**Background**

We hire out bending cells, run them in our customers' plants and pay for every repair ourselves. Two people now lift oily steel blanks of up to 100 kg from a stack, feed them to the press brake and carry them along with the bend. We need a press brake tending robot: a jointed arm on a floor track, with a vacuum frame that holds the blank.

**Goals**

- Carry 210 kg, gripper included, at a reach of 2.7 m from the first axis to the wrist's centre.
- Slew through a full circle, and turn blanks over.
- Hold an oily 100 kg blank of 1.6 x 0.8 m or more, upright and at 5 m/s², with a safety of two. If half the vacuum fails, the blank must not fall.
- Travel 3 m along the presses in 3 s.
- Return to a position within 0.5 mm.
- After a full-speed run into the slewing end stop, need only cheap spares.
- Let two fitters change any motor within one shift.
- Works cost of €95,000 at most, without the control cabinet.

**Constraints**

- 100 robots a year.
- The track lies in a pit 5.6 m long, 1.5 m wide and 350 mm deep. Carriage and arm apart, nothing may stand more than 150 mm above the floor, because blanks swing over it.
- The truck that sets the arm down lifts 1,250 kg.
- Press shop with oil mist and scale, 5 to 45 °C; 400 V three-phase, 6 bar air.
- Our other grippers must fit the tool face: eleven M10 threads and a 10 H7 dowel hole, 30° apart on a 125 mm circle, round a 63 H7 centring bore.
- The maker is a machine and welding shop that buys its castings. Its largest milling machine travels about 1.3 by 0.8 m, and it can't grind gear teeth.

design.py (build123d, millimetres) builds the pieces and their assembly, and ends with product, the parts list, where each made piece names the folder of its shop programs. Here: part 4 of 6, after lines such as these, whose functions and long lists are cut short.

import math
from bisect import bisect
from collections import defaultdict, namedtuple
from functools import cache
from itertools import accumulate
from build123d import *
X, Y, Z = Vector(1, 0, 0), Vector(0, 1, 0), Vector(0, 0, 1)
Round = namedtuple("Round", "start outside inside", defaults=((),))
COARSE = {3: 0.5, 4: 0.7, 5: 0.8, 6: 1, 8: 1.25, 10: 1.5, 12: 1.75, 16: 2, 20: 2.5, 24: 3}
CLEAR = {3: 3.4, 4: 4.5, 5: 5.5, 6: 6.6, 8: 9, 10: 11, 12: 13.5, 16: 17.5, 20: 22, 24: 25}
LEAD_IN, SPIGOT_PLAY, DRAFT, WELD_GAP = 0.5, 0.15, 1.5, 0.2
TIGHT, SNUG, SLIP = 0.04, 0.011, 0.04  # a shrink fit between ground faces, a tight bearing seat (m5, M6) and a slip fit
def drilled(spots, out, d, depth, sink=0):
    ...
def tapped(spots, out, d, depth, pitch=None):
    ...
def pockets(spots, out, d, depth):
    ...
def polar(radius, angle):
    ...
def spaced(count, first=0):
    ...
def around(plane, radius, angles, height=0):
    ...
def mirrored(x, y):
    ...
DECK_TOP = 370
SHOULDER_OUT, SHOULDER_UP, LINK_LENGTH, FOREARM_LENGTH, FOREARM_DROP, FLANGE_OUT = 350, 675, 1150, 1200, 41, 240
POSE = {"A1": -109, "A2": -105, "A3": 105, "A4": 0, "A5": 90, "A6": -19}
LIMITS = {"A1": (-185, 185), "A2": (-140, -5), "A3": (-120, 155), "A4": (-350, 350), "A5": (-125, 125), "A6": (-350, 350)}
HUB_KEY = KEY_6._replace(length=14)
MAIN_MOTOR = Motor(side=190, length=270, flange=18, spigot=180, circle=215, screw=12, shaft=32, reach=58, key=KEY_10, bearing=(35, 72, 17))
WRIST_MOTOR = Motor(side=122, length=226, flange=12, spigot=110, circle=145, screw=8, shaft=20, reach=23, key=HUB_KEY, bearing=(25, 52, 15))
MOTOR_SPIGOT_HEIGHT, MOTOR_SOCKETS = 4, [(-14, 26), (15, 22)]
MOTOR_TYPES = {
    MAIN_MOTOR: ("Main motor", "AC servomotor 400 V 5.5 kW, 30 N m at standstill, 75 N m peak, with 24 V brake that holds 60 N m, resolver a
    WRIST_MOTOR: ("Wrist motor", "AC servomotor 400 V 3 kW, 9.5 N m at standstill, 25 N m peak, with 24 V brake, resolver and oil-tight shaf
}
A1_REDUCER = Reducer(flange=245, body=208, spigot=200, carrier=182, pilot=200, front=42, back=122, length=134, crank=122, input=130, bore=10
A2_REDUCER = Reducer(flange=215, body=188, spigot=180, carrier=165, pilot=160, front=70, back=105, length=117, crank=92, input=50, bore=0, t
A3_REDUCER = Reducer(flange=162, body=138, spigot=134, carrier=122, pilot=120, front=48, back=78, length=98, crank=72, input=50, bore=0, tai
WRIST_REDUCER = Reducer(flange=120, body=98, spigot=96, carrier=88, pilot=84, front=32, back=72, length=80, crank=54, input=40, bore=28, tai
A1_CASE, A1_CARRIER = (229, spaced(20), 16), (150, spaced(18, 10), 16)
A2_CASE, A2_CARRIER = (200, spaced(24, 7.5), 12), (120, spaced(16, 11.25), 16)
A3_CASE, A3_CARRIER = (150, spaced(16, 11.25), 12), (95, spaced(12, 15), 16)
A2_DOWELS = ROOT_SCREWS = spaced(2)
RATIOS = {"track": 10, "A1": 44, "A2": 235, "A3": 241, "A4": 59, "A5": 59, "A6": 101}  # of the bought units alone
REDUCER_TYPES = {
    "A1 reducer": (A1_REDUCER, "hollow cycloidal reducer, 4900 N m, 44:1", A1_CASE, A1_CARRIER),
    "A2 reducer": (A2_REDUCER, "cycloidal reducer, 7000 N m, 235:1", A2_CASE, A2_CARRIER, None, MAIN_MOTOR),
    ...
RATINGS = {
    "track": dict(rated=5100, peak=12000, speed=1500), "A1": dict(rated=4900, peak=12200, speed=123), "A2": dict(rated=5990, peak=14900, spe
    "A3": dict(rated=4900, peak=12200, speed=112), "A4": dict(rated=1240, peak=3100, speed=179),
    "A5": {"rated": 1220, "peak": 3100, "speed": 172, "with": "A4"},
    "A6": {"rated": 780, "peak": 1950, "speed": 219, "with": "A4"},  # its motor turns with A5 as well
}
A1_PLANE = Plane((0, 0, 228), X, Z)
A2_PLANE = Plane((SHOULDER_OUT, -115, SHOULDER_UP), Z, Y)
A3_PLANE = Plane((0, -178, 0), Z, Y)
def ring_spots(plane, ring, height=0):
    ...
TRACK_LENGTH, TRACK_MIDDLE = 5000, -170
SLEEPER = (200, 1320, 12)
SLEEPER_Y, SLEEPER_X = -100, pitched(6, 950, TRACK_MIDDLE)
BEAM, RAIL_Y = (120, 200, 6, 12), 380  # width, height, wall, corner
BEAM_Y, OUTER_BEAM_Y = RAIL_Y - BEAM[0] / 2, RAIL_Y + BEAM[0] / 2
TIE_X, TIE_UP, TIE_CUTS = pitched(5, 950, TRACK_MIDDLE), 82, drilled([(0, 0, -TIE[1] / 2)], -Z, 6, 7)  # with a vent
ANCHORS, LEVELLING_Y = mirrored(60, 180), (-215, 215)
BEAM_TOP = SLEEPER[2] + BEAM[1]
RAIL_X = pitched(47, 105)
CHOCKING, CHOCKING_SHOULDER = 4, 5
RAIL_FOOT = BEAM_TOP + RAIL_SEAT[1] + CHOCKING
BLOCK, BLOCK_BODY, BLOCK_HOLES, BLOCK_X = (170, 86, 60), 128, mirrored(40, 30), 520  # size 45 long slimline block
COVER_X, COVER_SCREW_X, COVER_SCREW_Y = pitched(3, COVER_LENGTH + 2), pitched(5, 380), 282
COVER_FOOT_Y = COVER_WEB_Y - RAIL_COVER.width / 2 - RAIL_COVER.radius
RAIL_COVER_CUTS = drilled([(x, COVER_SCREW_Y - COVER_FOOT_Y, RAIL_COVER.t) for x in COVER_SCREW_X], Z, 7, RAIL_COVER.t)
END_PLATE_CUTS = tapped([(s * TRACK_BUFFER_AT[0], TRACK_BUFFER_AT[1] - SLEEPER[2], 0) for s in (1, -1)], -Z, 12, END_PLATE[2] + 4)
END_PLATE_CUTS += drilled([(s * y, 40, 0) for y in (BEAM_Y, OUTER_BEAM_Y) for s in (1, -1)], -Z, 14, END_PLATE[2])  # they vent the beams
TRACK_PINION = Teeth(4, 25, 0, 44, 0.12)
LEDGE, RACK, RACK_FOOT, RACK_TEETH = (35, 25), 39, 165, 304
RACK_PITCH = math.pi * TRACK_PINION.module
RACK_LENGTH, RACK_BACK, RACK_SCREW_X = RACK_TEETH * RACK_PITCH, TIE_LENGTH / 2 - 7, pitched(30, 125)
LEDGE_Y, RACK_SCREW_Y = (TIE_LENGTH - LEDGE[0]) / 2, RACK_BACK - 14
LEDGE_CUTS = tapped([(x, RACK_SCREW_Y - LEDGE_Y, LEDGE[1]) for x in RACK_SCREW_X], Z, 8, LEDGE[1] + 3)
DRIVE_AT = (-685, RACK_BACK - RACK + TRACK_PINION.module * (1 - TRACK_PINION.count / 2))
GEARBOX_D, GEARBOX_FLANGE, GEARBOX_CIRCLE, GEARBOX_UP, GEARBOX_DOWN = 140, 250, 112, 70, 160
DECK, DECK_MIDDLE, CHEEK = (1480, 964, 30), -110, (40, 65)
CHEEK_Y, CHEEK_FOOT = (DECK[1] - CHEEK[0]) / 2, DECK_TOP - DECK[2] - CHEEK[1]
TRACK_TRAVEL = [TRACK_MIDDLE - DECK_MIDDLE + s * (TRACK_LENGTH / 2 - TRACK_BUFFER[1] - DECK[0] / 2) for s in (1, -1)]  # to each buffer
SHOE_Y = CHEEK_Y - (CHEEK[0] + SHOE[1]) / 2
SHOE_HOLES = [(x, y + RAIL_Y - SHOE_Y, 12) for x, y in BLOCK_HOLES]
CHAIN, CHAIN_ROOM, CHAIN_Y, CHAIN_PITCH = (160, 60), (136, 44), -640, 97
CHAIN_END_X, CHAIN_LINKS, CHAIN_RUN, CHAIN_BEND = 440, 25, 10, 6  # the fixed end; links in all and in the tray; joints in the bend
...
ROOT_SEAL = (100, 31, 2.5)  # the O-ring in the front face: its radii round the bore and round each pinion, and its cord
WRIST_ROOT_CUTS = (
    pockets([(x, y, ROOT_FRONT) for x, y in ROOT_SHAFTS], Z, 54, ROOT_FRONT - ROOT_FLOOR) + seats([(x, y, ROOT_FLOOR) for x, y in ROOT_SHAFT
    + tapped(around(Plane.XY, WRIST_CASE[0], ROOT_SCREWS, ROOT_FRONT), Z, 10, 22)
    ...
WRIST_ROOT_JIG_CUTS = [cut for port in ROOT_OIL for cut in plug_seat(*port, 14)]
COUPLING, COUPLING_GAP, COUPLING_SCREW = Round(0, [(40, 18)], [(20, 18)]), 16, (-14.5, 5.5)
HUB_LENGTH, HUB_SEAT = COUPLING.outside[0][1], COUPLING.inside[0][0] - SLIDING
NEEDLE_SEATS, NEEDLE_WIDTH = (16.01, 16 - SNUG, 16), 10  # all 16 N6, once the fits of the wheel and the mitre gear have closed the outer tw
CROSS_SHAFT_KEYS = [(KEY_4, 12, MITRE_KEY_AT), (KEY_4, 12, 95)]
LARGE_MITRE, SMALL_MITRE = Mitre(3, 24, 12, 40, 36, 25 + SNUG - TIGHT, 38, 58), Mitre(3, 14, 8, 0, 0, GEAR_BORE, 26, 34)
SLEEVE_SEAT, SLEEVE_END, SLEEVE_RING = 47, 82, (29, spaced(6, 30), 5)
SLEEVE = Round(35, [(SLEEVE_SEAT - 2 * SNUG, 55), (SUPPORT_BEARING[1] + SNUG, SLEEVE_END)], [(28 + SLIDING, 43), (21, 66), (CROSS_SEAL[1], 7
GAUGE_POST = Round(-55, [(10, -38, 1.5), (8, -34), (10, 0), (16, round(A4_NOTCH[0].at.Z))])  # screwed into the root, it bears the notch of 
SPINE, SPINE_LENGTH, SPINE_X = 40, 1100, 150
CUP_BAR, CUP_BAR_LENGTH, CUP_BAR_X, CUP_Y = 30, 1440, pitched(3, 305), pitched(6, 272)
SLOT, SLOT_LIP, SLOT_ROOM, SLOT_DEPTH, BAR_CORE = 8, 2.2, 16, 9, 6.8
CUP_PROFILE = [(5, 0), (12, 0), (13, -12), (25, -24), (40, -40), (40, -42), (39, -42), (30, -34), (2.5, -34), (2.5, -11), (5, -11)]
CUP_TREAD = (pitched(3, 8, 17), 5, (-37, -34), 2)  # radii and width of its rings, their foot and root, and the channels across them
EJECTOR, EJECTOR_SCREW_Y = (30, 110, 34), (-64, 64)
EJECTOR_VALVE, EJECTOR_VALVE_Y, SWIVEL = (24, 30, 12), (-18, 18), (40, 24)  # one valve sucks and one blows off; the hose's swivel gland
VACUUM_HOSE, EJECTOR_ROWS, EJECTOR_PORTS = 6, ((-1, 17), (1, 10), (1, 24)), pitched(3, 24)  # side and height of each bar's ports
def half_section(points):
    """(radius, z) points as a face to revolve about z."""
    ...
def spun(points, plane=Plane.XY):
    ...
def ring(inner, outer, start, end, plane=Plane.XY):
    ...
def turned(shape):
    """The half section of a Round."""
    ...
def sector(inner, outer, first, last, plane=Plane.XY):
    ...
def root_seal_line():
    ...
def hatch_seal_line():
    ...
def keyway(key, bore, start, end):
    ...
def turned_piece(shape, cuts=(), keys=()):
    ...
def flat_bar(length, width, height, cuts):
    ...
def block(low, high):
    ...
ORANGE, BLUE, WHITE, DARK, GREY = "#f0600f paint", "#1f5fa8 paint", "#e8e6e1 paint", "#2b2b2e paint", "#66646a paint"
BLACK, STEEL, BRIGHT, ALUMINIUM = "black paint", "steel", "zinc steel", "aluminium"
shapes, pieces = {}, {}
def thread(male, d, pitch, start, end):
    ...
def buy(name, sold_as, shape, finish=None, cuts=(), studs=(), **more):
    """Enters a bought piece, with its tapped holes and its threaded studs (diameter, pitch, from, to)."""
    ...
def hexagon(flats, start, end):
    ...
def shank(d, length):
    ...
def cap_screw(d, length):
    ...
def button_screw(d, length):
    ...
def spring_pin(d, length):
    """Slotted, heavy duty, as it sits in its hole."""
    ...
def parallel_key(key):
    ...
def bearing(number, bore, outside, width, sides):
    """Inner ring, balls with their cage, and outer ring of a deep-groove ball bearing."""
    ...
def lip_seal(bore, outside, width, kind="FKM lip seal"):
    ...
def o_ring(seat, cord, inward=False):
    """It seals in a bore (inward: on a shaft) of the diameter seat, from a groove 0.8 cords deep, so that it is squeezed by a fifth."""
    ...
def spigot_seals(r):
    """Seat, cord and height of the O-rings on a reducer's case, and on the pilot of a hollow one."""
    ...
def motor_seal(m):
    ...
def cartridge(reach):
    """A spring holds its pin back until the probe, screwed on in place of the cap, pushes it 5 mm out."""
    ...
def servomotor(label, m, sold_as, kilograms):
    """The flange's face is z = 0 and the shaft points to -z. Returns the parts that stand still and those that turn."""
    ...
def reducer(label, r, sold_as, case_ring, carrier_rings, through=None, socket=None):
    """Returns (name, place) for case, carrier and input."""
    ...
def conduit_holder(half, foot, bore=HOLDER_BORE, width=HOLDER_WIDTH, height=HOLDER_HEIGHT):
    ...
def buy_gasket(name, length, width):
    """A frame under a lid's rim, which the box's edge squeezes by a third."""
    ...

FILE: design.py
def buy_robot_fittings():
    buy("Foot bolt", "ISO4017 M24x65", spun(shank(24, 65) + [(0, 0)]) + (hexagon(36, 0, 15) & spun([(0, 0), (18, 0), (22, 3), (22, 12), (18, 15), (0, 15)])), BRIGHT)
    buy("Foot washer", "ISO7089 M24", ring(12.5, 22, 0, 4), BRIGHT)
    buy("Stop washer", "large washer M10, 11 x 40 x 3", ring(5.5, 20, 0, 3), BRIGHT, material="mild steel S235")
    buy("Lock nut", "ISO7040 M8", hexagon(13, 0, 10) & spun([(4, 0), (6.5, 0), (7.6, 0.8), (7.6, 6), (6.5, 6.8), (6.1, 6.8), (5.2, 9.2), (4, 9.2)]), BRIGHT)
    buy("Box pillar", "hexagon spacer M8 x 120, male and female", spun(shank(8, 14) + [(0, 0)]) + hexagon(13, 0, BOX_DEPTH), BRIGHT, tapped([(0, 0, BOX_DEPTH)], Z, 8, 16), [(8, 1.25, 0, -14)], material="free-cutting steel 11SMnPb30")
    buy("Lid pillar", "hexagon spacer M5 x 60, female", hexagon(8, 0, RDC_DEPTH), BRIGHT, tapped([(0, 0, RDC_DEPTH)], Z, 5, 10) + tapped([(0, 0, 0)], -Z, 5, 10), material="free-cutting steel 11SMnPb30")
    buy("Board standoff", f"STANDOFF M3x{BOARD_LIFT}", ring(1.5, 2.1, 0, BOARD_LIFT))
    fittings = (("keyed panel connector with plug for 6 cables, IP67, 630 V 70 A a pole", 70), ("keyed panel connector M23 with plug, 17 poles", 45), ("bulkhead air coupling with plug, 10 bar", 38), ("feed-through earth terminal for 16 mm2, with serrated flange", 30))
    for (name, (_, _, d)), (sold_as, length) in zip(BOX_SOCKETS.items(), fittings):
        buy(name, sold_as, turned_piece(Round(-14, [(d, 0), (d + 14, 5), (d + 2, length - 22), (d + 8, length - 6), (d - 4, length)])), "chrome", studs=[(d, 1.5, 0, -14)], material="zinc")
        buy(f"{name} nut", f"lock nut M{d} x 1.5", hexagon(d + 7, 0, 6) - ring(0, d / 2, 0, 6), "chrome", threads=[thread(False, d, 1.5, Z * 6, Z * 0)], material="zinc")
    t = HOOD.t
    buy("Hood grommet", f"rubber cable grommet 30 x 24 x {t:g}", spun([(12, -t - 2), (17, -t - 2), (17, -t), (15, -t), (15, 0), (17, 0), (17, 2), (12, 2)]), "black rubber", material="rubber EPDM")
    d, start, end, circle = GLAND
    gland = spun([(0, start), (d / 2, start), (d / 2, end - 4), (d / 2 - 3, end), (0, end)]) + [hexagon(36, 0, 4), hexagon(36, 10, 19)]
    for name, sizes in GLANDS.items():
        ways = [cut for k, size in enumerate(sizes) for cut in pockets([(*polar(circle, 90 * k), end)], Z, size, end - start)]
        buy(name, f"cable gland M{d} x 1.5, IP68, with a slit clamping insert for {len(sizes)} cables", gland, "chrome", ways, [(d, 1.5, 0, start)], grams=90)
    buy("Gland nut", f"lock nut M{d} x 1.5", hexagon(36, 0, 5) - ring(0, d / 2, 0, 5), "chrome", threads=[thread(False, d, 1.5, Z * 5, Z * 0)], material="zinc")
    bolt = spun(shank(8, 10) + [(9, 0), (9, 2), (4, 2), (4, 10), (8, 10), (8, 15), (4, 15), (4, EARTH_BOLT), (0, EARTH_BOLT)]) + [hexagon(13, 2, 10), hexagon(13, 15, 21.5)]
    buy("Earth bolt", "earth stud M8 with toothed flange, washers and nut, for a 16 mm2 ring lug", bolt, BRIGHT, studs=[(8, 1.25, 0, -10)], grams=30)
    buy_gasket("Lid gasket", *BOX_LID[:2])
    buy_gasket("Resolver gasket", *RDC_LID)
    buy("Taper plug", "self-sealing taper plug DIN 906 M10 x 1", spun(shank(10, 8) + [(0, 0)]) - hexagon(5, -4, 0), BRIGHT, studs=[(10, 1, 0, -8)], grams=4)
    buy("Oil plug", "magnetic screw plug DIN 908 M12 x 1.5", spun(shank(12, 8) + [(8.5, 0), (8.5, 3), (0, 3)]) - hexagon(6, -3, 3), BRIGHT, studs=[(12, 1.5, 0, -8)], grams=11)
    buy("Harness holder", "conduit holder, size 60", conduit_holder(62, 8), "black plastic", drilled([(x, 0, 8) for x in HOLDER_SCREWS], Z, CLEAR[8], 8), material="PA6-GF30")
    clamp = conduit_holder(42, 6, TOOL_HOSE, 24, HOSE_CLAMP_HEIGHT)
    buy("Hose clamp", f"conduit holder, size {TOOL_HOSE}", clamp, "black plastic", drilled([(x, 0, 6) for x in HOSE_CLAMP_SCREWS], Z, CLEAR[6], 6), material="PA6-GF30")
    rim = HOOD_HOLE / 2 + 0.1
    cap = spun([(0, 0), (rim, 0), (rim, 2 - HOOD_PLUG), (rim - 0.6, -HOOD_PLUG), (rim - 2, -HOOD_PLUG), (rim - 2, -2), (0, -2)])
    buy("Hood plug", f"flush blanking plug for a {HOOD_HOLE} mm hole", cap, ORANGE.replace("paint", "plastic"), material="TPE")
    buy("Link holder", "conduit holder, size 60, with M8 brass inserts", conduit_holder(38, 32), "black plastic", tapped([(x, 0, 0) for x in LINK_HOLDER_SCREWS], -Z, 8, 14), material="PA6-GF30")
    needles = "drawn cup needle bearing HK 1210"
    buy("Needle bearing cup", needles, ring(6.3, 8 + SNUG, 0, NEEDLE_WIDTH) - ring(6, 7.5, 0.8, 9.2), STEEL, grams=3)
    buy("Needle bearing cage", needles, ring(6.02, 7.48, 0.85, 9.15), STEEL, grams=2)
    buy("Circlip", "DIN6799 9", ring(4.5, 9.25, 0, 1.1) - block((0, -3.8, 0), (10, 3.8, 1.1)), "blackened steel")
    for name, d in (("Thrust washer", 24), ("Large thrust washer", 30)):
        buy(name, f"bronze thrust washer 12 x {d} x 2", ring(6.1, d / 2, 0, 1.95), "bronze", material="phosphor bronze")
    buy("Shim ring", "shim ring DIN 988 12 x 18 x 1", ring(6.05, 9, 0, 1), STEEL, material="spring steel")
    buy("Shaft seal", "sealing ring G 12 x 16 x 3", spun([(5.85, 0), (6.6, 0), (7, 1.5), (7.3, 0), (8.05, 0), (8.05, 3), (6.4, 3)]), "black rubber", material="rubber NBR")
    for name, face, cord in (("Root seal", root_seal_line(), ROOT_SEAL[2]), ("Hatch seal", hatch_seal_line(), HATCH_SEAL[1])):
        line = face.outer_wire()
        laid = Solid.sweep(Face(Wire.make_circle(cord / 2, Plane(line @ 0, z_dir=line % 0))), line)
        buy(name, f"NBR round cord {cord:g} mm, vulcanised to a ring {line.length:.0f} long", laid, "black rubber", material="rubber NBR")
    r = WRIST_REDUCER
    buy("Wrist reducer cover", REDUCER_TYPES["Wrist reducer"][1], ring(r.input / 2 + 3, r.carrier + 1.5, r.length - 2.5, r.length - 0.5), STEEL, grams=370)

    d, length, neck, wall = ACCUMULATOR
    with BuildPart() as accumulator:
        with BuildSketch(Plane.XZ):
            with BuildLine():
                Polyline((0, neck + 30), (4, neck + 30), (4, -11), (9, -11), (9, 0), (17, 0), (17, neck), (36, neck))
                Spline((36, neck), (d / 2 - 6, neck + 38), (d / 2, neck + length / 2), (d / 2 - 8, neck + length - 40), (20, neck + length))
                Polyline((20, neck + length), (15, neck + length), (15, neck + length + 10), (0, neck + length + 10), (0, neck + 30))
            make_face()
        revolve(axis=Axis.Z)
        with BuildSketch(Plane.XZ):
            with Locations((0, neck + length / 2 - 4)):
                Ellipse(d / 2 - wall, length / 2 - wall - 5)
            split(bisect_by=Plane.YZ)
        revolve(axis=Axis.Z, mode=Mode.SUBTRACT)
    buy("Accumulator", "diaphragm accumulator 0.98 l, 350 bar, precharged with nitrogen to 155 bar, with self-sealing M18 x 1.5 stud", accumulator.part, BLACK, studs=[(18, 1.5, 0, -11)], grams=4800)
    buy("Breather", "sintered bronze breather with M5 stud", spun(shank(5, 5) + [(0, 0)]) + hexagon(10, 0, 6) + spun([(0, 6), (5, 6), (4, 20), (0, 20)]), "bronze", studs=[(5, COARSE[5], 0, -5)], grams=10)
    buy("Pressure gauge", "pressure gauge 63 mm, 400 bar, with self-sealing M12 x 1.5 stud", spun(shank(12, 11) + [(9, 0), (9, 12), (31.5, 12), (31.5, 38), (28, 38), (28, 36), (0, 36)]), "chrome", studs=[(12, 1.5, 0, -11)], grams=200)
    buy("Filling valve", "filling valve with 330 bar rupture disc and self-sealing M12 x 1.5 stud", spun(shank(12, 11) + [(0, 0)]) + hexagon(17, 0, 8) + ring(0, 10, 8, 24), BRIGHT, studs=[(12, 1.5, 0, -11)], grams=60)
    a, b, width = PISTON_SEAL[0] / 2, PISTON_SEAL[1] / 2, PISTON_SEAL[2]
    lips = [(a, 0), (b, 0), (b, width - 3), (b + 0.4, width), (b - 1.3, width), ((a + b) / 2, width / 2), (a + 1.3, width), (a - 0.4, width), (a, width - 3)]
    buy("Piston seal", "polyurethane piston seal with back-up ring, 400 bar, {} x {} x {}".format(*PISTON_SEAL), spun(lips), "#2f6fb5 plastic", material="TPU")
    a, b, width = WIPER[0] / 2, WIPER[1] / 2 + 0.1, WIPER[2]
    buy("Wiper", "metal-cased rod wiper {} x {} x {}".format(*WIPER), spun([(a + 1, 0), (b, 0), (b, width), (a + 2, width), (a - 0.3, width + 2), (a, width)]), "black rubber", material="rubber NBR")
    a, b, width = GUIDE_BUSH[0] / 2 + SLIP, GUIDE_BUSH[1] / 2 + SNUG, GUIDE_BUSH[2]
    buy("Guide bush", "wrapped bronze bush with PTFE lining ISO 3547, {} x {} x {}".format(*GUIDE_BUSH), ring(a, b, 0, width), "bronze", material="phosphor bronze")
    bore, outside, inner, outer = EYE_BEARING
    ball, socket = (Solid.make_sphere(r, angle1=-90) for r in (26.5, 26.55))
    eye, rod_end = "maintenance-free spherical plain bearing GE 40 UK-2RS, PTFE fabric, sealed", "maintenance-free hydraulic rod end, 40 bore, M30 x 2, PTFE fabric, sealed"
    buy("Eye bearing inner ring", eye, ball & ring(bore / 2, 30, -inner / 2, inner / 2), STEEL, grams=170)
    buy("Eye bearing outer ring", eye, ring(0, outside / 2, -outer / 2, outer / 2) - socket, STEEL, grams=150)
    slot = (EAR_SLOT[1] - EAR_SLOT[0]) / 2 - 1
    buy("Rod end ball", rod_end, (ball & ring(bore / 2, 30, -inner / 2, inner / 2)) + ring(bore / 2, 23, -slot, slot), STEEL, grams=270)
    with BuildPart() as head:
        Cylinder(48, 24)
        add(ring(0, 23, -88, -36, Plane.YZ))
        add([socket, ring(0, 25, -20, 20)], mode=Mode.SUBTRACT)
    buy("Rod end", rod_end, head.part, BLACK, tapped([(-88, 0, 0)], -X, 30, 38, 2), grams=1500)


def buy_coupling():
    """A hub with three jaws and its clamp screw, and the spider that is squeezed between the jaws of two."""
    sold_as = "backlash-free jaw coupling, size 19, 26 N m, 52 N m peak, 64 Shore D spider, slit clamp hubs with 20 H7 bore, keyway and M5 screw"
    (outside, _), (bore, _), (x, z) = COUPLING.outside[0], COUPLING.inside[0], COUPLING_SCREW
    screw = Plane((x, 5, z), X, Y)
    with BuildPart() as hub:
        revolve(turned(COUPLING), Axis.Z)
        extrude([sector(bore / 2 + 1, outside / 2 - LEAD_IN, a - 15, a + 15, Plane.XY.offset(HUB_LENGTH)) for a in spaced(3, 30)], COUPLING_GAP - 1, dir=Z)
        add(keyway(HUB_KEY, bore, 0, HUB_LENGTH), mode=Mode.SUBTRACT)
        add([block((-outside, -0.75, 0), (0, 0.75, 2 * z)), block((-outside, -outside, 2 * z), (-2, outside, 2 * z + 1.5)), ring(0, 4.5, 0, outside, screw)], mode=Mode.SUBTRACT)
        add(screw.location * (spun(shank(5, 12) + [(4.25, 0), (4.25, 4), (0, 4)]) - hexagon(4, 1.5, 4)) & ring(0, outside / 2, 0, HUB_LENGTH))
    with BuildPart() as spider:
        with BuildSketch():
            Circle(bore / 2 + 0.5)
            add([sector(bore / 2, outside / 2 - LEAD_IN, a - 15.2, a + 15.2) for a in spaced(6)])
            Circle(bore / 2 - 2, mode=Mode.SUBTRACT)
        extrude(amount=COUPLING_GAP)
    buy("Coupling", sold_as, hub.part, ALUMINIUM, material="aluminium 7075-T6")
    buy("Coupling spider", sold_as, spider.part, "green plastic", material="TPU")


def buy_gripper_parts():
    nut = block((-7.5, -10, -SLOT_LIP - 2.7), (7.5, 10, -SLOT_LIP)) + block((-3.8, -10, -7.5), (3.8, 10, -SLOT_LIP))
    buy("Slot nut", "T-slot nut M6 for an 8 mm slot", nut, BRIGHT, tapped([(0, 0, -SLOT_LIP)], Z, 6, 5.3), material="mild steel S235")
    for side in (SPINE, CUP_BAR):
        buy(f"End cap {side}", f"end cap with ribbed peg for a {side} x {side} section", block((-side / 2, -side / 2, 0), (side / 2, side / 2, 3)) + ring(0, (BAR_CORE + TIGHT) / 2, -10, 0), "black plastic", material="PA6")
    radii, width, (foot, root), channel = CUP_TREAD
    with BuildPart() as cup:
        add([ring(r - width / 2, r + width / 2, foot, root) for r in radii])
        with BuildSketch(Plane.XY.offset(foot)):
            Rectangle(3 * radii[-1], channel)
            Rectangle(channel, 3 * radii[-1])
        extrude(amount=root - foot, mode=Mode.SUBTRACT)
        revolve(half_section(CUP_PROFILE), Axis.Z)
    sold_as = "treaded bell suction cup for oiled sheet, 80 mm, NBR, 380 N pull and 190 N shear at -0.8 bar, with M10 x 1 insert and a flow valve that shuts if the cup leaks"
    buy("Suction cup", sold_as, cup.part, "#e8482a plastic", threads=[thread(False, 10, 1, Z * 0, Z * -11)], material="rubber NBR")
    with BuildPart() as elbow:
        add([hexagon(17, 0, 10), ring(0, 6.5, 10, 24), ring(0, 5.5, 0, 18, Plane((0, 0, 17), z_dir=Y))])
        add([ring(0, 5, 0, 10), ring(0, 2.5, 0, 19), ring(0, 3, 0, 18, Plane((0, 0, 17), z_dir=Y))], mode=Mode.SUBTRACT)
    buy("Hose elbow", "push-in elbow, M10 x 1 female, for 6 mm hose", elbow.part, "chrome", threads=[thread(False, 10, 1, Z * 0, Z * 10)], grams=22)
    wide, long, high = EJECTOR
    foot, holes = block((-wide / 2, -long / 2 - 18, 0), (wide / 2, long / 2 + 18, 4)), drilled([(0, y, 4) for y in EJECTOR_SCREW_Y], Z, CLEAR[6], 4)
    ejector = foot + block((-wide / 2, -long / 2, 0), (wide / 2, long / 2, high)) - block((-7, -long / 2 + 8, 6), (7, long / 2 - 8, high - 6))
    ports = [cut for s, z in EJECTOR_ROWS for cut in pockets([(s * wide / 2, y, z) for y in EJECTOR_PORTS], X * s, VACUUM_HOSE, 9)]
    ports += [cut for way in (Y, -Y) for cut in pockets([way * (long / 2) + Z * (high / 2)], way, 8, 9)]  # supply and exhaust
    ejector += [Pos(0, y, high) * flat_bar(*EJECTOR_VALVE, ()) for y in EJECTOR_VALVE_Y]
    sold_as = "compact vacuum ejector 6 bar, -0.85 bar, with 24 V 2 W suction valve, check valve, 24 V 2 W blow-off valve on the cups' side of it, filter and vacuum switch"
    buy("Ejector", sold_as, ejector, "light grey plastic", holes + ports, grams=320)
    manifold = foot + [block((-SPINE / 2, -long / 2, 0), (SPINE / 2, long / 2, high)), turned_piece(Round(high, [(SWIVEL[0] - 6, high + 6), (SWIVEL[0], high + SWIVEL[1])]))]
    buy("Manifold", "distributor block for air and 24 V signals, with swivelling conduit gland", manifold, ALUMINIUM, holes, grams=400)


# ======================================================================== Putting it together: each copy's place, body, joins and step
# Cap screws are grade 12.9. All threads on the arm, the balancer and the gripper are locked, and those with oil or air sealed, by anaerobic compound.

MADE = {
    ("mild steel S235", WHITE): ["Sleeper", "Track beam", "Outer beam", "Cross tie", "Rail seat", "Rack ledge", "End plate", "Switch cam"],
    ("steel DC01", WHITE): ["Rail cover", "Chain tray"],
    ("mild steel S235", BLUE): ["Carriage shoe", "Carriage cheek", "Deck", "Chain bracket"],
    ("steel DC01", BLUE): ["Carriage hood"],
    ("ductile iron", DARK): ["Base"],
    ("ductile iron", ORANGE): ["Column", "Link arm", "Wrist body", "Swing housing"],
    ("aluminium A356", ORANGE): ["Forearm"],
    ("aluminium 6061-T6", ORANGE): ["Wrist root", "Oval cover", "Wrist dome"],
    ("steel DC01", DARK): ["Connector box", "Box mullion", "Connector panel", "Resolver box", "Resolver lid"],
    ("steel DC01", GREY): ["Connector lid"],
    ("structural steel S355", DARK): ["Stop cover", "Stop shoe"],
    ("structural steel S355", ORANGE): ["Stop lug"],
    ("mild steel S235", ORANGE): ["Crush tube", "Hatch cover"],
    ("structural steel S355", BLACK): ["Barrel", "Cylinder head", "Accumulator post"],
    ("structural steel S355", "blackened steel"): ["Cable tube"],
    ("structural steel S355", STEEL): ["Long shaft", "Shaft stub"],
    ("steel C45", BLACK): ["Balancer eye", "Barrel foot"],
    ("alloy steel 42CrMo4", "chrome"): ["Piston rod"],
    ("phosphor bronze", "bronze"): ["Piston"],
    ("alloy steel 42CrMo4", "blackened steel"): ["Balancer pin", "Trailing stop", "Tool flange", "Gauge post"],
    ("alloy steel 42CrMo4", STEEL): ["Pinion shaft", "A5 tube", "A5 shaft", "Cross shaft", "Idler pin"],
    ("steel C45", STEEL): ["Pivot spacer", "Quill", "Bearing sleeve", "Far sleeve"],
    ("case-hardening steel 16MnCr5", STEEL): ["Track pinion", "Centre gear", "A1 pinion", "Wrist pinion", "A4 wheel", "A5 wheel", "Side wheel", "Side pinion", "Large mitre gear", "Small mitre gear", "A6 shaft"],
    ("aluminium 6061-T6", ALUMINIUM): ["Gripper adapter", "Hub plate", "Cup holder"],
    ("aluminium 6063-T6", ALUMINIUM): ["Spine bar", "Cup bar"],
    ("aluminium 6061-T6", BLACK): ["Cross bar"],
    ("stainless steel 303", "stainless steel"): ["Cup stem"],
    ("stainless steel 304", "stainless steel"): ["Cup spring"],
    ("FR4", "green"): ["Resolver board"],
}
SCREWED_TOGETHER = {  # made pieces with threads for one another
    "Column": (None, COLUMN_CUTS + COLUMN_JIG_CUTS), "Link arm": (None, LINK_CUTS), "Balancer pin": (BALANCER_PIN, ()), "Balancer eye": (None, BALANCER_EYE_CUTS),
    "Barrel foot": (BARREL_FOOT, ()), "Barrel": (BARREL, ()), "Cylinder head": (CYLINDER_HEAD, HEAD_OIL),
    "Piston rod": (PISTON_ROD, ()), "Piston": (PISTON, ()), "Wrist root": (None, WRIST_ROOT_CUTS + WRIST_ROOT_JIG_CUTS), "Gauge post": (GAUGE_POST, ()),
}
places, bodies, steps = defaultdict(list), defaultdict(list), [[]]
joins, joints, couples, drives, stops, loops, springs, followers, cables = ([] for _ in range(9))

BASE = Pos(0, 0, DECK_TOP + CHOCKING) * Rot(0, 0, 90)
COLUMN = BASE * Rot(0, 0, POSE["A1"])
LINK = COLUMN * Pos(SHOULDER_OUT, 0, SHOULDER_UP) * Rot(0, POSE["A2"] + 90, 0)
ARM = LINK * Pos(0, 0, LINK_LENGTH) * Rot(0, POSE["A3"] - 90, 0)
ROOT = ARM * Pos(FOREARM_LENGTH, 0, -FOREARM_DROP)
WRIST = ROOT * Rot(POSE["A4"], 0, 0)
SWING = WRIST * Rot(0, POSE["A5"], 0)
TOOL = SWING * Pos(FLANGE_OUT, 0, 0) * Rot(POSE["A6"], 0, 0) * Plane.YZ.location
GRIPPER = TOOL * Rot(180, 0, 0) * Rot(0, 0, -90)
BOX = BASE * BOX_PLANE.location * Pos(0, BOX_MIDDLE)
RDC = COLUMN * RDC_PLANE.location
TRACK_MOTOR = Pos(*DRIVE_AT, DECK_TOP + GEARBOX_UP) * Rot(0, 0, -90)
A6_MOTOR = ROOT * Plane((ROOT_BACK, 0, 0), Z, -X).location
FLIP = Rot(180, 0, 0)
PASSING = {"A5": "A5 cages", "A6": "A6 cages"}


def folder(name):
    return name.lower().replace(" ", "_")


def point(frame, p=(0, 0, 0)):
    return (frame * Pos(Vector(p))).position


def heading(frame, way=Z):
    return point(frame, way) - frame.position


def aim(at, z_dir, x_dir=None):
    return Plane(origin=Vector(at), x_dir=x_dir, z_dir=z_dir).location


def enter(name, part_of, place):
    places[name].append(place)
    bodies[part_of].append(f"{name}-{len(places[name])}")
    return bodies[part_of][-1]


def step(names, way=None, travel=0, **how):
    steps[-1].append({"put": names, **({"from": way, "travel": travel} if way is not None else {}), **how})


def put(name, part_of, spots, way=None, travel=0, **joined):
    """Copies that go in together; joined gives the kind of join and its partner, one for all or one for each."""
    names = [enter(name, part_of, place) for place in (spots if isinstance(spots, list) else [spots])]
    step(names, way, travel)
    for kind, other in joined.items():
        joins.extend([n, o, kind] for n, o in zip(names, other if isinstance(other, list) else [other] * len(names)))
    return names if isinstance(spots, list) else names[0]


def fasten(name, part_of, frame, spots, out=Z, then=None):
    """Screws whose heads bear at these points; then: their further way out of a hollow."""
    names = [enter(name, part_of, frame * aim(p, out)) for p in spots]
    step(names, path=[heading(frame, out) * round(2 - shapes[name].bounding_box().min.Z)] + [then] * (then is not None))
    return names


def fit_plugs(on, frame, ports, **way):
    for port in (cut for cut in ports if cut.kind == "tap"):
        fasten("Taper plug", on, frame, [port.at - port.out * 2], port.out, **way)


def fit_oil_plugs(on, frame, ports):
    for at, out, _ in ports:
        fasten("Oil plug", on, frame, [at], out)


def fit_gauge(on, frame, gauge):
    fasten(cartridge(gauge.reach), on, frame, [gauge.at], gauge.out)


def begin():
    steps.append([])


def end(group):
    """Closes a group that is built aside."""
    built = steps.pop()
    steps[-1].append({"group": group, "steps": built})
    return ["@" + group]


def hinge(name, on, frame, axis=Z, moves=None, **more):
    joints.append({"name": name, "type": "hinge", "on": on, "moves": moves or name, "at": point(frame), "axis": heading(frame, axis), **more})


def slide(name, on, frame, axis=Z, **more):
    hinge(name, on, frame, axis, type="slide", **more)


def main_axis(name, on, moves, frame, axis):
    hinge(name, on, frame, axis, moves, range=[limit - POSE[name] for limit in LIMITS[name]])


def couple(follows, drive, ratio, follower, driver, **more):
    couples.append({"follows": follows, "drive": drive, "ratio": ratio, "between": [follower, driver], **more})


def fit_keys(keys, part_of, frame, shaft, rise=0):
    for key, d, z in keys:
        name = enter(parallel_key(key), part_of, frame * Pos(d / 2 - key.sunk, 0, z))
        step([name], path=[heading(frame, X) * (key.sunk + 0.5), heading(frame) * rise] if rise else [heading(frame, X) * 8])
        joins.append([name, shaft, "press"])


def fit_bearing(size, place, way, travel, inner, outer, cage=None):
    """inner and outer: the body that carries each ring, and the copy that it is pressed on or into, or None where it slides."""
    names = [enter(name, part_of, place) for name, part_of in zip(bearing(*size), (inner[0], cage or outer[0], outer[0]))]
    step(names, heading(place, way), travel)
    joins.extend([name, seat, "press"] for name, (_, seat) in zip(names[::2], (inner, outer)) if seat)


def next_copy(name):
    return f"{name}-{len(places[name]) + 1}"


def with_seals(unit, seals, end_on, way, travel):
    """A unit whose O-rings are stretched on first, one from each end. Without a way it stays on the bench."""
    aside = way is not None and bool(seals)
    if aside:
        begin()
    step(unit, None if aside else way, travel)
    for seal, side in zip(seals, (end_on, -end_on)):
        step([seal], side, 20)
    if aside:
        step(end(f"sealed {unit[0].lower()}"), way, travel)


def fit_motor(axis, motor, on, frame, spin=0, bench=False):
    """Enters the motor, its rotor's hinge and the axis' drive; returns the rotor."""
    label, sold_as, kilograms = MOTOR_TYPES[motor]
    fixed, turning = servomotor(label, motor, sold_as, kilograms)
    names = [enter(name, on, frame) for name in fixed] + [enter(turning[0], f"{axis} rotor", frame * Rot(0, 0, spin))]
    seat, cord, z = motor_seal(motor)
    seals = [enter(o_ring(seat, cord), on, frame * Pos(0, 0, z))] if axis in ("A1", "A2", "A6") else []  # these stand in the oil
    with_seals(names, seals, -heading(frame), None if bench else heading(frame), motor.reach + 5)
    hinge(f"{axis} rotor", PASSING.get(axis, on), frame)
    drives.append({"joint": axis, "by": [names[1], names[-1]], **RATINGS[axis], "brake": True})
    if not bench:
        motor_screws(motor, on, frame)
    return names[-1]


def motor_screws(motor, on, frame):
    fasten(cap_screw(motor.screw, 35 if motor is MAIN_MOTOR and on != "column" else 30), on, frame, around(Plane.XY, motor.circle / 2, spaced(4, 45), motor.flange))


def fit_reducer(label, frame, owners, way=None, travel=0, turns=(0, 0, 0), face_sealed=False):
    """owners: the bodies of case, carrier and input. Returns those three copies. A case that is sealed on its face has no O-ring on its spigot."""
    r, sold_as, case_ring, carrier_ring, *more = REDUCER_TYPES[label]
    groups = reducer(label, r, sold_as, case_ring, (carrier_ring,), *more)
    names = [[enter(name, owner, frame * Rot(0, 0, turn) * place) for name, place in group] for group, owner, turn in zip(groups, owners, turns)]
    seals = [enter(o_ring(seat, cord), owner, frame * Pos(0, 0, z)) for (seat, cord, z), owner in list(zip(spigot_seals(r), owners))[face_sealed:]]
    with_seals(sum(names, []), seals, heading(frame, -Z if face_sealed else Z), None if way is None else heading(frame, way), travel)
    return [group[0] for group in names]

def build_track():
    middle, sides = Pos(TRACK_MIDDLE, 0, 0), (1, -1)
    halves = [middle, middle * Rot(0, 0, 180)]
    sleepers = put("Sleeper", "bed", [Pos(x, SLEEPER_Y) for x in SLEEPER_X])
    beams = put("Track beam", "bed", [h * Pos(0, BEAM_Y, BEAM_TOP - BEAM[1] / 2) for h in halves], Z, 50)
    outer = put("Outer beam", "bed", [h * Pos(0, -OUTER_BEAM_Y, BEAM_TOP - BEAM[1] / 2) for h in halves[::-1]], Z, 50, weld=beams)
    ties = put("Cross tie", "bed", [Pos(x, 0, TIE_UP) * Rot(0, 0, 90) for x in TIE_X], Z, 220)
    ends = [middle * aim((s * TRACK_LENGTH / 2, 0, SLEEPER[2]), X * s, Y * s) for s in sides]
    rail_seats = put("Rail seat", "bed", [h * Pos(0, RAIL_Y, BEAM_TOP) for h in halves], Z, 30, weld=beams)
    joins.extend([seat, beam, "weld"] for seat, beam in zip(rail_seats, outer))
    rack_x = DRIVE_AT[0] + RACK_PITCH / 2
    ledge = Pos(rack_x, LEDGE_Y, RACK_FOOT - CHOCKING - LEDGE[1])
    put("Rack ledge", "bed", ledge, -Y, 30, weld=beams[0])
    plates = [put("End plate", "bed", place, heading(place), 30) for place in ends]
    joins.extend([name, beam, "weld"] for name in sleepers + ties + plates for beam in beams)  # MIG fillets
    joins.extend([name, beam, "weld"] for name in sleepers + plates for beam in outer)
    fasten("Levelling screw", "bed", Pos(), [(x, y, 25) for x in SLEEPER_X for y in LEVELLING_Y])  # then the sleepers are grouted and anchored
    layers = [enter("Rail chocking", "bed", h * Pos(0, RAIL_Y, RAIL_FOOT - CHOCKING)) for h in halves] + [enter("Rack chocking", "bed", ledge * Pos(0, 0, LEDGE[1]))]
    step(layers, in_place="poured")
    for half in halves:
        foot = half * Pos(0, RAIL_Y, RAIL_FOOT)
        runners = [enter("Runner block", "carriage", Pos(DECK_MIDDLE + s * BLOCK_X, point(foot).Y, RAIL_FOOT)) for s in sides]
        step([enter("Guide rail", "bed", foot), *runners], Z, 120)
        covered = [x for x in RAIL_X if abs(abs(point(foot, (x, 0, 0)).X - DECK_MIDDLE) - BLOCK_X) < BLOCK[0] / 2 + 15]
        fasten(cap_screw(12, 40), "bed", foot, [(x, 0, 21) for x in RAIL_X if x not in covered])
        fasten(cap_screw(12, 40), "bed", foot, [(x, 0, 21) for x in covered])
        steps[-1][-1]["aside"] = {name: X * 300 for name in runners}
    rack = put("Rack", "bed", Pos(rack_x, RACK_BACK - RACK, RACK_FOOT), Z, 60)
    fasten(cap_screw(8, 50), "bed", ledge, [c.at + Z * (CHOCKING + 30) for c in LEDGE_CUTS])
    buffers = [fasten("Track buffer", "bed", place, [c.at for c in END_PLATE_CUTS if c.kind == "tap"], -Z) for place in ends]
    tray = Pos(SLEEPER_X[-2], CHAIN_Y, SLEEPER[2])
    put("Chain tray", "bed", tray, Z, 80)
    fasten(button_screw(8, 12), "bed", tray, [c.at for c in TRAY_CUTS[2:]])
    fasten("Earth bolt", "bed", Pos(SLEEPER_X[-3], 0, SLEEPER[2]), [BED_EARTH])
    cams = [Pos(x, -CHEEK_Y, BEAM_TOP) for x in CAM_X]
    put("Switch cam", "bed", cams, Z, 30)
    fasten(button_screw(8, 40), "bed", Pos(), [point(cam, (x, 0, SWITCH_CAM[2])) for cam in cams for x in CAM_SCREW_X])

    deck, drive, shoe_z = Pos(0, 0, DECK_TOP - DECK[2]), Pos(*DRIVE_AT, DECK_TOP) * Rot(0, 0, 90), RAIL_FOOT + BLOCK[2] + CHOCKING
    begin()
    plate, cheeks, shoes = put("Deck", "carriage", deck), [], []
    for s in sides:
        begin()
        cheeks.append(put("Carriage cheek", "carriage", Pos(DECK_MIDDLE, s * CHEEK_Y, CHEEK_FOOT) * Rot(0, 0, 90 + 90 * s), weld=plate))
        shoes += [Pos(DECK_MIDDLE + t * BLOCK_X, s * SHOE_Y, shoe_z) * Rot(0, 0, 90 - 90 * s) for t in sides]
        put("Carriage shoe", "carriage", shoes[-2:], Y * -s, 20, weld=cheeks[-1])
        step(end(f"{'far' if s > 0 else 'near'} cheek"), -Z, 20)
    layers = [enter("Block chocking", "carriage", Pos(DECK_MIDDLE + x, y, shoe_z - CHOCKING)) for x, y in mirrored(BLOCK_X, RAIL_Y)]
    step(layers + [enter("Foot chocking", "carriage", Pos(0, 0, DECK_TOP) * Rot(0, 0, a)) for a in spaced(4)], in_place="poured")
    switch = Pos(BRACKET_X, -CHEEK_Y, CHEEK_FOOT - SWITCH[2])
    put("Track switch", "carriage", switch, -Z, 10)
    fasten(cap_screw(5, 20), "carriage", switch, [(x, 0, SWITCH_SUNK) for x in SWITCH_SCREW_X], -Z)
    put("Grease brush", "carriage", deck * Pos(*BRUSH_AT) * Rot(0, 0, BRUSH_ANGLE), -Z, 15)
    step(end("carriage frame"), Z, 200)
    fasten(cap_screw(10, 30), "carriage", Pos(), [point(shoe, hole) for shoe in shoes for hole in SHOE_HOLES], then=Z * 70)
    for x in COVER_X:
        covers = [half * Pos(x, COVER_FOOT_Y, BEAM_TOP) for half in halves]
        put("Rail cover", "bed", covers, Z, 140)
        fasten(button_screw(6, 12), "bed", Pos(), [point(cover, c.at) for cover in covers for c in RAIL_COVER_CUTS])
        if not x:  # the carriage is pushed off the middle covers' place
            for fitting in steps[-1][-2:]:
                fitting["aside"] = {name: X * (TRACK_TRAVEL[0] - 50) for name in bodies["carriage"]}
    begin()
    gearbox = [enter(f"Track gearbox {part}", owner, drive) for part, owner in (("case", "carriage"), ("output", "track pinion"), ("input", "track rotor"))]
    step(gearbox)
    under = -GEARBOX_DOWN - TRACK_PINION.end
    pinion = put("Track pinion", "track pinion", drive * Pos(0, 0, under), -Z, 50, press=gearbox[1])
    put("Pinion washer", "track pinion", drive * Pos(0, 0, under - 3), -Z, 10)
    fasten(cap_screw(16, 25), "track pinion", drive, [(0, 0, under - 3)], -Z)
    step(end("track drive"), Z, 240)
    fasten(cap_screw(12, 35), "carriage", drive, around(Plane.XY, GEARBOX_CIRCLE, spaced(4), 16))
    slide("track", "bed", Pos(DECK_MIDDLE, 0, shoe_z), X, moves="carriage", range=TRACK_TRAVEL[::-1])
    stops.extend({"joint": "track", "at": at, "between": [cheek, pair[0]]} for at, cheek, pair in zip(TRACK_TRAVEL, cheeks, buffers))
    hinge("track pinion", "carriage", drive)
    fit_motor("track", MAIN_MOTOR, "carriage", TRACK_MOTOR, 180)
    couple("track pinion", "track", 360 / (RACK_PITCH * TRACK_PINION.count), pinion, rack)
    couple("track rotor", "track pinion", RATIOS["track"], gearbox[2], gearbox[1], unit=True)
    put("Grease pump", "carriage", Pos(*PUMP_AT, DECK_TOP), Z, 20)
    fasten(cap_screw(8, 20), "carriage", Pos(*PUMP_AT, DECK_TOP + 8), PUMP_SCREWS)
    hood = Pos(*HOOD_AT) * FLIP
    put("Carriage hood", "carriage", hood, Z, 200)
    put("Hood grommet", "carriage", hood * aim(HOOD_WAYS[0].at, X), X, 8, snap="Carriage hood-1")
    for out in (Y, -X):
        fasten(button_screw(6, 12), "carriage", hood, [c.at for c in HOOD_CUTS if c.out == out], out)


def chain_angles(travel):
    """The bend ahead of each link when the carriage has gone so far: it rolls along at half the speed."""
    first = CHAIN_RUN + travel / 2 / CHAIN_PITCH
    return [180 / CHAIN_BEND * max(0, min(k - first + 1, 1, first + CHAIN_BEND - k)) for k in range(CHAIN_LINKS)]


def chain_body(k):
    return f"chain {k}" if k else "bed"


def build_chain():
    bracket, foot, head = Pos(BRACKET_X, BRACKET_Y, CHAIN_SHELF) * FLIP, Pos(CHAIN_END_X, CHAIN_Y, CHAIN_FLOOR), Pos(CHAIN_HEAD_X, CHAIN_Y, CHAIN_SHELF)
    put("Chain bracket", "carriage", bracket, -Y, 30)
    fasten(cap_screw(10, 20), "carriage", bracket, [c.at + Y * BRACKET.t for c in BRACKET_HOLES], Y, then=Z * -60)
    step([enter(name, "bed", foot) for name in ("Chain foot", "Feed connector")], Z, 80)
    fasten(cap_screw(8, 16), "bed", foot, [(x, y, 3) for x, y in CHAIN_FIXED_SCREWS])
    put("Chain head", "carriage", head, Z, 20)
    fasten(cap_screw(8, 20), "carriage", head, [(x, y, 3) for x, y in CHAIN_SCREWS])
    put("Lock nut", "carriage", [head * Pos(x, y, -BRACKET.t) * FLIP for x, y in CHAIN_SCREWS], -Z, 100)
    place = foot * Pos(-CHAIN_PITCH, 0, CHAIN[1] / 2)
    for k, angle in enumerate(chain_angles(0)):
        place *= Pos(CHAIN_PITCH, 0, 0) * Rot(0, -angle, 0)
        step([enter("Chain link", chain_body(k), place)], in_place="opened")  # its cheeks spring over the last link's pins
        if k:
            hinge(chain_body(k), chain_body(k - 1), place, -Y, limp=True, range=[-angle, CHAIN_LINK_BEND - angle])
    last, pins = chain_body(CHAIN_LINKS - 1), Z * CHAIN_PIN_UP
    for way in (Y, -Y):
        put("Tow pin", last, head * aim(pins, way), way, 15)
    loops.append({"between": ["carriage", last], "type": "slot", "at": point(head, pins), "axis": Y, "along": Z})


def build_base_and_column():
    a1, motor = COLUMN * A1_PLANE.location, COLUMN * A1_MOTOR_PLANE.location
    put(spring_pin(16, 40), "carriage", [BASE * Pos(x, y, -20) for x, y in FOOT_PINS], Z, 25, press="Deck-1")
    begin()
    _, carrier, centre = fit_reducer("A1 reducer", a1, ("column", "carriage", "A1 input"), turns=(0, -POSE["A1"], 0))
    gear = a1 * Pos(0, 0, A1_REDUCER.tail - 4)
    wheel = put("Centre gear", "A1 input", gear, Z, 10)
    fasten(cap_screw(6, 20), "A1 input", gear, [c.at for c in CENTRE_GEAR_CUTS])
    put("Column", "column", COLUMN, Z, 80)
    begin()
    head = a1 * Pos(0, 0, A1_REDUCER.front - STOP_LUG[2] / 2)
    lug = put("Stop lug", "column", head * Pos(0, 0, -STOP_HEAD[2] / 2))
    tubes = [put("Crush tube", "column", head * aim(X * CRUSH_TUBE_OUT + way * (STOP_HEAD[2] / 2), way), heading(a1, way), 20, weld=lug) for way in (Y, -Y)]
    step(end("stop lug"), -Z, 50)
    fasten(cap_screw(16, 120), "column", a1, around(Plane.XY, A1_CASE[0], STOP_LUG_SCREWS, A1_REDUCER.front - STOP_LUG[2]), -Z)
    fasten(cap_screw(16, 100), "column", a1, around(Plane.XY, A1_CASE[0], A1_CASE[1][3:-2], A1_REDUCER.front), -Z)
    begin()
    put("Base", "carriage", BASE)
    put(lip_seal(90, 110, 12), "carriage", BASE * Pos(0, 0, 211), Z, 20, press="Base-1")
    fit_plugs("carriage", BASE, A1_DRAIN)
    step(end("base"), -Z, 120)
    fasten(cap_screw(16, 70), "carriage", BASE, ring_spots(Plane.XY, A1_CARRIER, BASE_CEILING), -Z)
    step(end("base and column"), Z, 60)
    put("Foot washer", "carriage", [BASE * Pos(x, y, FOOT_THICK - 2) for x, y in FOOT_BOLTS], Z, 10)
    fasten("Foot bolt", "carriage", BASE, [(x, y, FOOT_THICK + 2) for x, y in FOOT_BOLTS])
    put("Cable tube", "column", COLUMN, Z, 600, press="Column-1")
    fit_plugs("column", COLUMN, A1_FILLER, then=Z * 450)
    main_axis("A1", "carriage", "column", a1, Z)
    hinge("A1 input", "column", gear)
    begin()
    half_pitch = 180 / A1_PINION.count
    rotor = fit_motor("A1", MAIN_MOTOR, "column", motor, half_pitch, bench=True)
    pinion = put("A1 pinion", "A1 rotor", motor * Pos(0, 0, -MOTOR_SPIGOT_HEIGHT - 60) * Rot(0, 0, half_pitch), -Z, 60, press=rotor)
    step(end("A1 motor"), Z, 400)
    motor_screws(MAIN_MOTOR, "column", motor)
    couple("A1 input", "A1", RATIOS["A1"], centre, carrier, unit=True)
    couple("A1 rotor", "A1 input", -CENTRE_GEAR.count / A1_PINION.count, pinion, wheel)

    begin()
    cover, pin = BASE * Pos(0, 0, TOWER_TOP), BASE * Pos(-STOP_RADIUS, 0, TOWER_TOP)
    put("Stop cover", "carriage", cover)
    put("Trailing stop", "trailing stop", pin, -Z, 20)
    shoulder = STOP_PIN.outside[1][1]
    put("Stop shoe", "trailing stop", cover * Pos(0, 0, shoulder), Z, 15)
    put("Stop washer", "trailing stop", pin * Pos(0, 0, shoulder + TOWER_COVER[2]), Z, 10)
    fasten(cap_screw(10, 16), "trailing stop", pin, [Z * (shoulder + TOWER_COVER[2] + 3)])
    step(end("trailing stop"), path=[Z * (3 - STOP_PIN.start), heading(BASE, -X) * 200])
    put(spring_pin(10, 20), "carriage", [cover * Pos(x, y, -10) for x, y in TOWER_PINS], Z, 22, press="Base-1")
    fasten(cap_screw(10, 30), "carriage", cover, [(x, y, TOWER_COVER[2]) for x, y in TOWER_SCREWS])
    hinge("trailing stop", "carriage", cover, range=[-STOP_TRAVEL, STOP_TRAVEL])
    followers.append({"joint": "trailing stop", "between": ["Trailing stop-1", *tubes], "pushed": True})

    back, lids = heading(BOX), BOX * Pos(0, 0, CONNECTOR_BOX.t + BOX_DEPTH)
    begin()
    box = put("Connector box", "carriage", BOX)
    put("Box mullion", "carriage", BOX * Pos(0, 0, BOX_DEPTH - BOX_MULLION[2]), back, 10, weld=box)
    step(end("connector box"), back, 20)  # on liquid gasket
    fasten("Box pillar", "carriage", BOX, [(x, y, CONNECTOR_BOX.t) for x, y in BOX_PILLARS])
    fasten("Earth bolt", "carriage", BOX, [BOX_EARTH])
    begin()
    put("Lid gasket", "carriage", lids * Pos(-LID_MIDDLE, 0), -back, 10, glue=put("Connector panel", "carriage", lids))
    for name, (x, y, _) in BOX_SOCKETS.items():
        put(name, "carriage", lids * Pos(x, y, BOX_LID[2]), back, 20)
        put(f"{name} nut", "carriage", lids * Pos(x, y, -6), -back, 15)
    step(end("connector panel"), back, 20)
    begin()
    put("Lid gasket", "carriage", lids * Pos(LID_MIDDLE, 0), -back, 10, glue=put("Connector lid", "carriage", lids))
    step(end("connector lid"), back, 10)
    fasten(button_screw(8, 16), "carriage", lids, [(x, y, BOX_LID[2]) for x, y in BOX_PILLARS])

    back, t = heading(RDC), RDC_BOX.t
    begin()
    box = put("Resolver box", "column", RDC)
    for name, cut in zip(GLANDS, RDC_WAYS):
        seat = RDC * aim(cut.at, cut.out, Z)
        put(name, "column", seat, heading(seat), 12)
        put("Gland nut", "column", seat * Pos(0, 0, -t - 5), -heading(seat), 12)
    put("Board standoff", "column", [RDC * Pos(x, y + BOARD_MIDDLE) for x, y in BOARD_HOLES], -back, 12, press=box)
    put("Lid pillar", "column", [RDC * Pos(x, y, t) for x, y in RDC_PILLARS], back, 65)
    fasten(button_screw(5, 10), "column", RDC, RDC_PILLARS, -Z)
    put("Resolver board", "column", RDC * Pos(0, BOARD_MIDDLE, BOARD_LIFT), back, 60)
    fasten(cap_screw(3, 8), "column", RDC, [(x, y + BOARD_MIDDLE, BOARD_LIFT + BOARD[2]) for x, y in BOARD_HOLES])
    step(end("resolver box"), back, 30)
    fasten(button_screw(8, 12), "column", RDC, [(x, y, t) for x, y in RDC_SCREWS])
    begin()
    lid = RDC * Pos(0, 0, t + RDC_DEPTH)
    put("Resolver gasket", "column", lid, -back, 10, glue=put("Resolver lid", "column", lid))
    step(end("resolver lid"), back, 10)
    fasten(button_screw(5, 10), "column", RDC, [(x, y, 2 * t + RDC_DEPTH) for x, y in RDC_PILLARS])
    fit_holder("Harness holder", "column", COLUMN * TAIL_HOLDER.location)
    for gauge in (A1_GAUGE, A2_GAUGE):
        fit_gauge("column", COLUMN, gauge)


def fit_holder(name, on, frame):
    put(name, on, frame, heading(frame), 10)
    fasten(cap_screw(8, 20), on, frame, [(x, 0, 8) for x in HOLDER_SCREWS])


def build_shoulder_and_elbow():
    a2, a3 = COLUMN * A2_PLANE.location, ARM * A3_PLANE.location
    right = heading(COLUMN, -Y)
    for plane in A2_BUFFERS:
        fasten("Stop buffer", "column", COLUMN, [plane.origin], plane.z_dir)
    _, carrier, shaft = fit_reducer("A2 reducer", a2, ("column", "link arm", "A2 rotor"), -Z, 200, (0, POSE["A2"] + 90, 0))
    fasten(cap_screw(12, 50), "column", a2, ring_spots(Plane.XY, A2_CASE, A2_REDUCER.front), -Z)
    main_axis("A2", "column", "link arm", a2, Z)
    fit_motor("A2", MAIN_MOTOR, "column", COLUMN * A2_MOTOR_PLANE.location, 180)
    fit_plugs("column", COLUMN, A2_OIL, then=right * -250)
    couple("A2 rotor", "A2", RATIOS["A2"], shaft, carrier, unit=True)
    put(spring_pin(16, 40), "link arm", [LINK * aim(p, Y) for p in around(LOWER_PLANE, A2_CARRIER[0], A2_DOWELS, -20)], right, 25, press=carrier)
    begin()
    put("Link arm", "link arm", LINK)
    for plane in LINK_HOLDERS[::-1]:
        step([enter("Link holder", "link arm", LINK * plane.location)], path=[right * 10, heading(LINK, -Z) * (plane.origin.Z + 300)])
    fasten(button_screw(8, 30), "link arm", LINK, LINK_HOLDER_HEADS, Y)
    step(end("link arm"), right, 130)
    fasten(cap_screw(16, 55), "link arm", LINK, ring_spots(LOWER_PLANE, A2_CARRIER, -33), -Y, then=right * 200)
    put("Hood plug", "link arm", [LINK * aim(p, -Y) for p in HOOD_HOLES], right, 15, press="Link arm-1")

    begin()
    put("Forearm", "forearm", ARM)
    put(lip_seal(50, 68, 8), "forearm", ARM * aim((0, ELBOW_FACE + 29, 0), -Y), right, 35, press="Forearm-1")
    _, carrier, shaft = fit_reducer("A3 reducer", a3, ("forearm", "link arm", "A3 rotor"), -Z, 210, (0, 90 - POSE["A3"], 0))
    fasten(cap_screw(12, 50), "forearm", a3, ring_spots(Plane.XY, A3_CASE, A3_REDUCER.front), -Z)
    for plane in A3_BUFFERS:
        fasten("Stop buffer", "forearm", ARM, [plane.origin], plane.z_dir)
    fit_plugs("forearm", ARM, A3_OIL)
    step(end("forearm"), -right, 80)
    fasten(cap_screw(16, 50), "link arm", LINK, ring_spots(UPPER_PLANE, A3_CARRIER, -30), -Y)
    main_axis("A3", "link arm", "forearm", a3, Z)
    fit_motor("A3", MAIN_MOTOR, "forearm", ARM * A3_MOTOR_PLANE.location, 90)
    couple("A3 rotor", "A3", -RATIOS["A3"], shaft, carrier, unit=True)
    fit_holder("Harness holder", "forearm", ARM * ARM_HOLDER.location)
    clamp = ARM * HOSE_CLAMP.location
    put("Hose clamp", "forearm", clamp, right, 10)
    fasten(cap_screw(6, 16), "forearm", clamp, [(x, 0, 6) for x in HOSE_CLAMP_SCREWS])
    fit_gauge("link arm", LINK, A3_GAUGE)


def build_balancer():
    """Oil on the rod's side of the piston pulls the link arm upright: 27 kN at 170 bar and 20 C, with 1.80 l of gas and 0.16 l of oil in the accumulators.
    With the arm stretched out they take 0.35 l more: 218 bar, 34 kN and 6.6 kN m once the gas has cooled. A stroke at full speed reaches 258 bar
    and 41 kN; at 55 C it reaches 300 bar, or 321 deep in the buffer, so that the 330 bar rupture disc stays whole."""
    pivot, eye = point(COLUMN, (BALANCER_PIVOT[0], BALANCER_Y, BALANCER_PIVOT[1])), point(LINK, (-BALANCER_CRANK, BALANCER_Y, 0))
    along, right = (eye - pivot).normalized(), heading(COLUMN, -Y)
    up = right.cross(along)
    barrel, rod, rear, front = aim(pivot, along, up), aim(eye, along, up), aim(pivot, right, along), aim(eye, right, along)
    begin()
    put("Piston rod", "balancer rod", rod)
    put(o_ring(PISTON.inside[1][0], 2.5), "balancer rod", rod * Pos(0, 0, sum(ROD_NECKS[0]) / 2), -along, 30)
    piston = put("Piston", "balancer rod", rod, -along, 30)
    put("Piston seal", "balancer rod", rod * Pos(0, 0, PISTON.outside[0][1]), -along, 15, press=piston)  # stretched into its groove
    put("Barrel", "balancer", barrel, -along, 280)
    begin()
    head = put("Cylinder head", "balancer", barrel)
    posts = [aim(pivot + along * POST_AT, way, -along) for way in (up, -up)]
    for post in posts:
        put("Accumulator post", "balancer", post, heading(post), 20, weld=head)  # tight all round
    put(lip_seal(40, 50, 8, "hydraulic rod seal for 400 bar,"), "balancer", barrel * Pos(0, 0, CYLINDER_HEAD.inside[-4][1]) * FLIP, -along, 100, press=head)
    put(o_ring(CYLINDER_HEAD.inside[2][0], 3, True), "balancer", barrel * Pos(0, 0, HEAD_SEAL_AT), -along, 45)
    for name, (_, floor) in zip(("Guide bush", "Wiper"), CYLINDER_HEAD.inside[-3:]):
        put(name, "balancer", barrel * Pos(0, 0, floor), along, 35, press=head)
    fit_plugs("balancer", barrel, HEAD_OIL)
    step(end("cylinder head"), along, 300)
    put("Barrel foot", "balancer", barrel, -along, 25)
    fasten("Breather", "balancer", barrel, [BREATHER_AT], -X)
    put("Balancer eye", "balancer", rear, -along, 35)
    rings = [enter("Eye bearing inner ring", "column", rear), enter("Eye bearing outer ring", "balancer", rear)]
    step(rings, right, 45)
    joins.append([rings[1], "Balancer eye-1", "press"])
    step([enter("Rod end", "balancer rod", front), enter("Rod end ball", "link arm", front)], along, 40)
    for post, fitting in zip(posts, ("Pressure gauge", "Filling valve")):
        fasten("Accumulator", "balancer", post, [(18, 0, ACCUMULATOR_OUT)], X)
        fasten(fitting, "balancer", post, [(0, -20, GAUGE_OUT)], -Y)
    put("Pivot spacer", "column", COLUMN * aim(PIVOT_MOUTH, -Y), -right, 20)
    step(end("balancer"), right, 150, turn={"at": pivot, "axis": right, "angle": -13})
    put("Balancer pin", "column", rear * Pos(0, 0, EYE_BEARING[2] / 2), right, 160)
    put("Balancer pin", "link arm", LINK * aim(EAR_MOUTH + Y * 12, -Y), right, 160)
    hinge("balancer", "column", rear)
    slide("balancer rod", "balancer", barrel * Pos(0, 0, POST_AT))
    loops.append({"between": ["balancer rod", "link arm"], "at": eye, "axis": right})


def fit_coupling(rotor, tip_end, shaft, spider=False):
    """A hub on the shaft's end, out of which z points."""
    put("Coupling", rotor, tip_end * Pos(0, 0, -HUB_LENGTH), heading(tip_end), 30, clamp=shaft)
    if spider:
        put("Coupling spider", rotor, tip_end, heading(tip_end), 20)


def fit_wrist_motor(axis, frame, spin):
    """It gets its half of the coupling on the bench."""
    begin()
    rotor = fit_motor(axis, WRIST_MOTOR, "forearm", frame, spin, bench=True)
    fit_coupling(f"{axis} rotor", frame * Rot(0, 0, spin) * Pos(0, 0, -WRIST_MOTOR.reach) * FLIP, rotor, spider=True)
    step(end(f"{axis} motor"), heading(frame), 60)
    motor_screws(WRIST_MOTOR, "forearm", frame)

def build_cross_drive(name, on, turning, seat, shaft, cage=None):
    """A sleeve with its shaft, bearings and mitre gear, built aside. Its flange is set on liquid gasket."""
    out, near = heading(seat), on == "wrist"
    begin()
    sleeve = put(name, on, seat)
    if near:
        put(lip_seal(*CROSS_SEAL), on, seat * Pos(0, 0, SLEEVE.inside[1][1]), out, 20, press=sleeve)
    for z, way in ((SLEEVE.start, -Z), (SLEEVE_END - BEARING_6001[3], Z)):
        fit_bearing(BEARING_6001, seat * Pos(0, 0, z), way, 10, (turning, next_copy("Cross shaft")), (on, None), cage or turning)
    spindle = put("Cross shaft", turning, shaft, out, 70)
    put("Shim ring", turning, shaft * Pos(0, 0, SMALL_MITRE.back), -out, 24)
    fit_keys(CROSS_SHAFT_KEYS, turning, shaft, spindle)
    mitre = put("Small mitre gear", turning, shaft, -out, 22, press=spindle)
    step(end(f"{'near' if near else 'far'} cross drive"), out, 100)
    fasten(cap_screw(5, 35 if near else 20), on, seat, ring_spots(Plane.XY, SLEEVE_RING, SLEEVE_END))
    return spindle, mitre
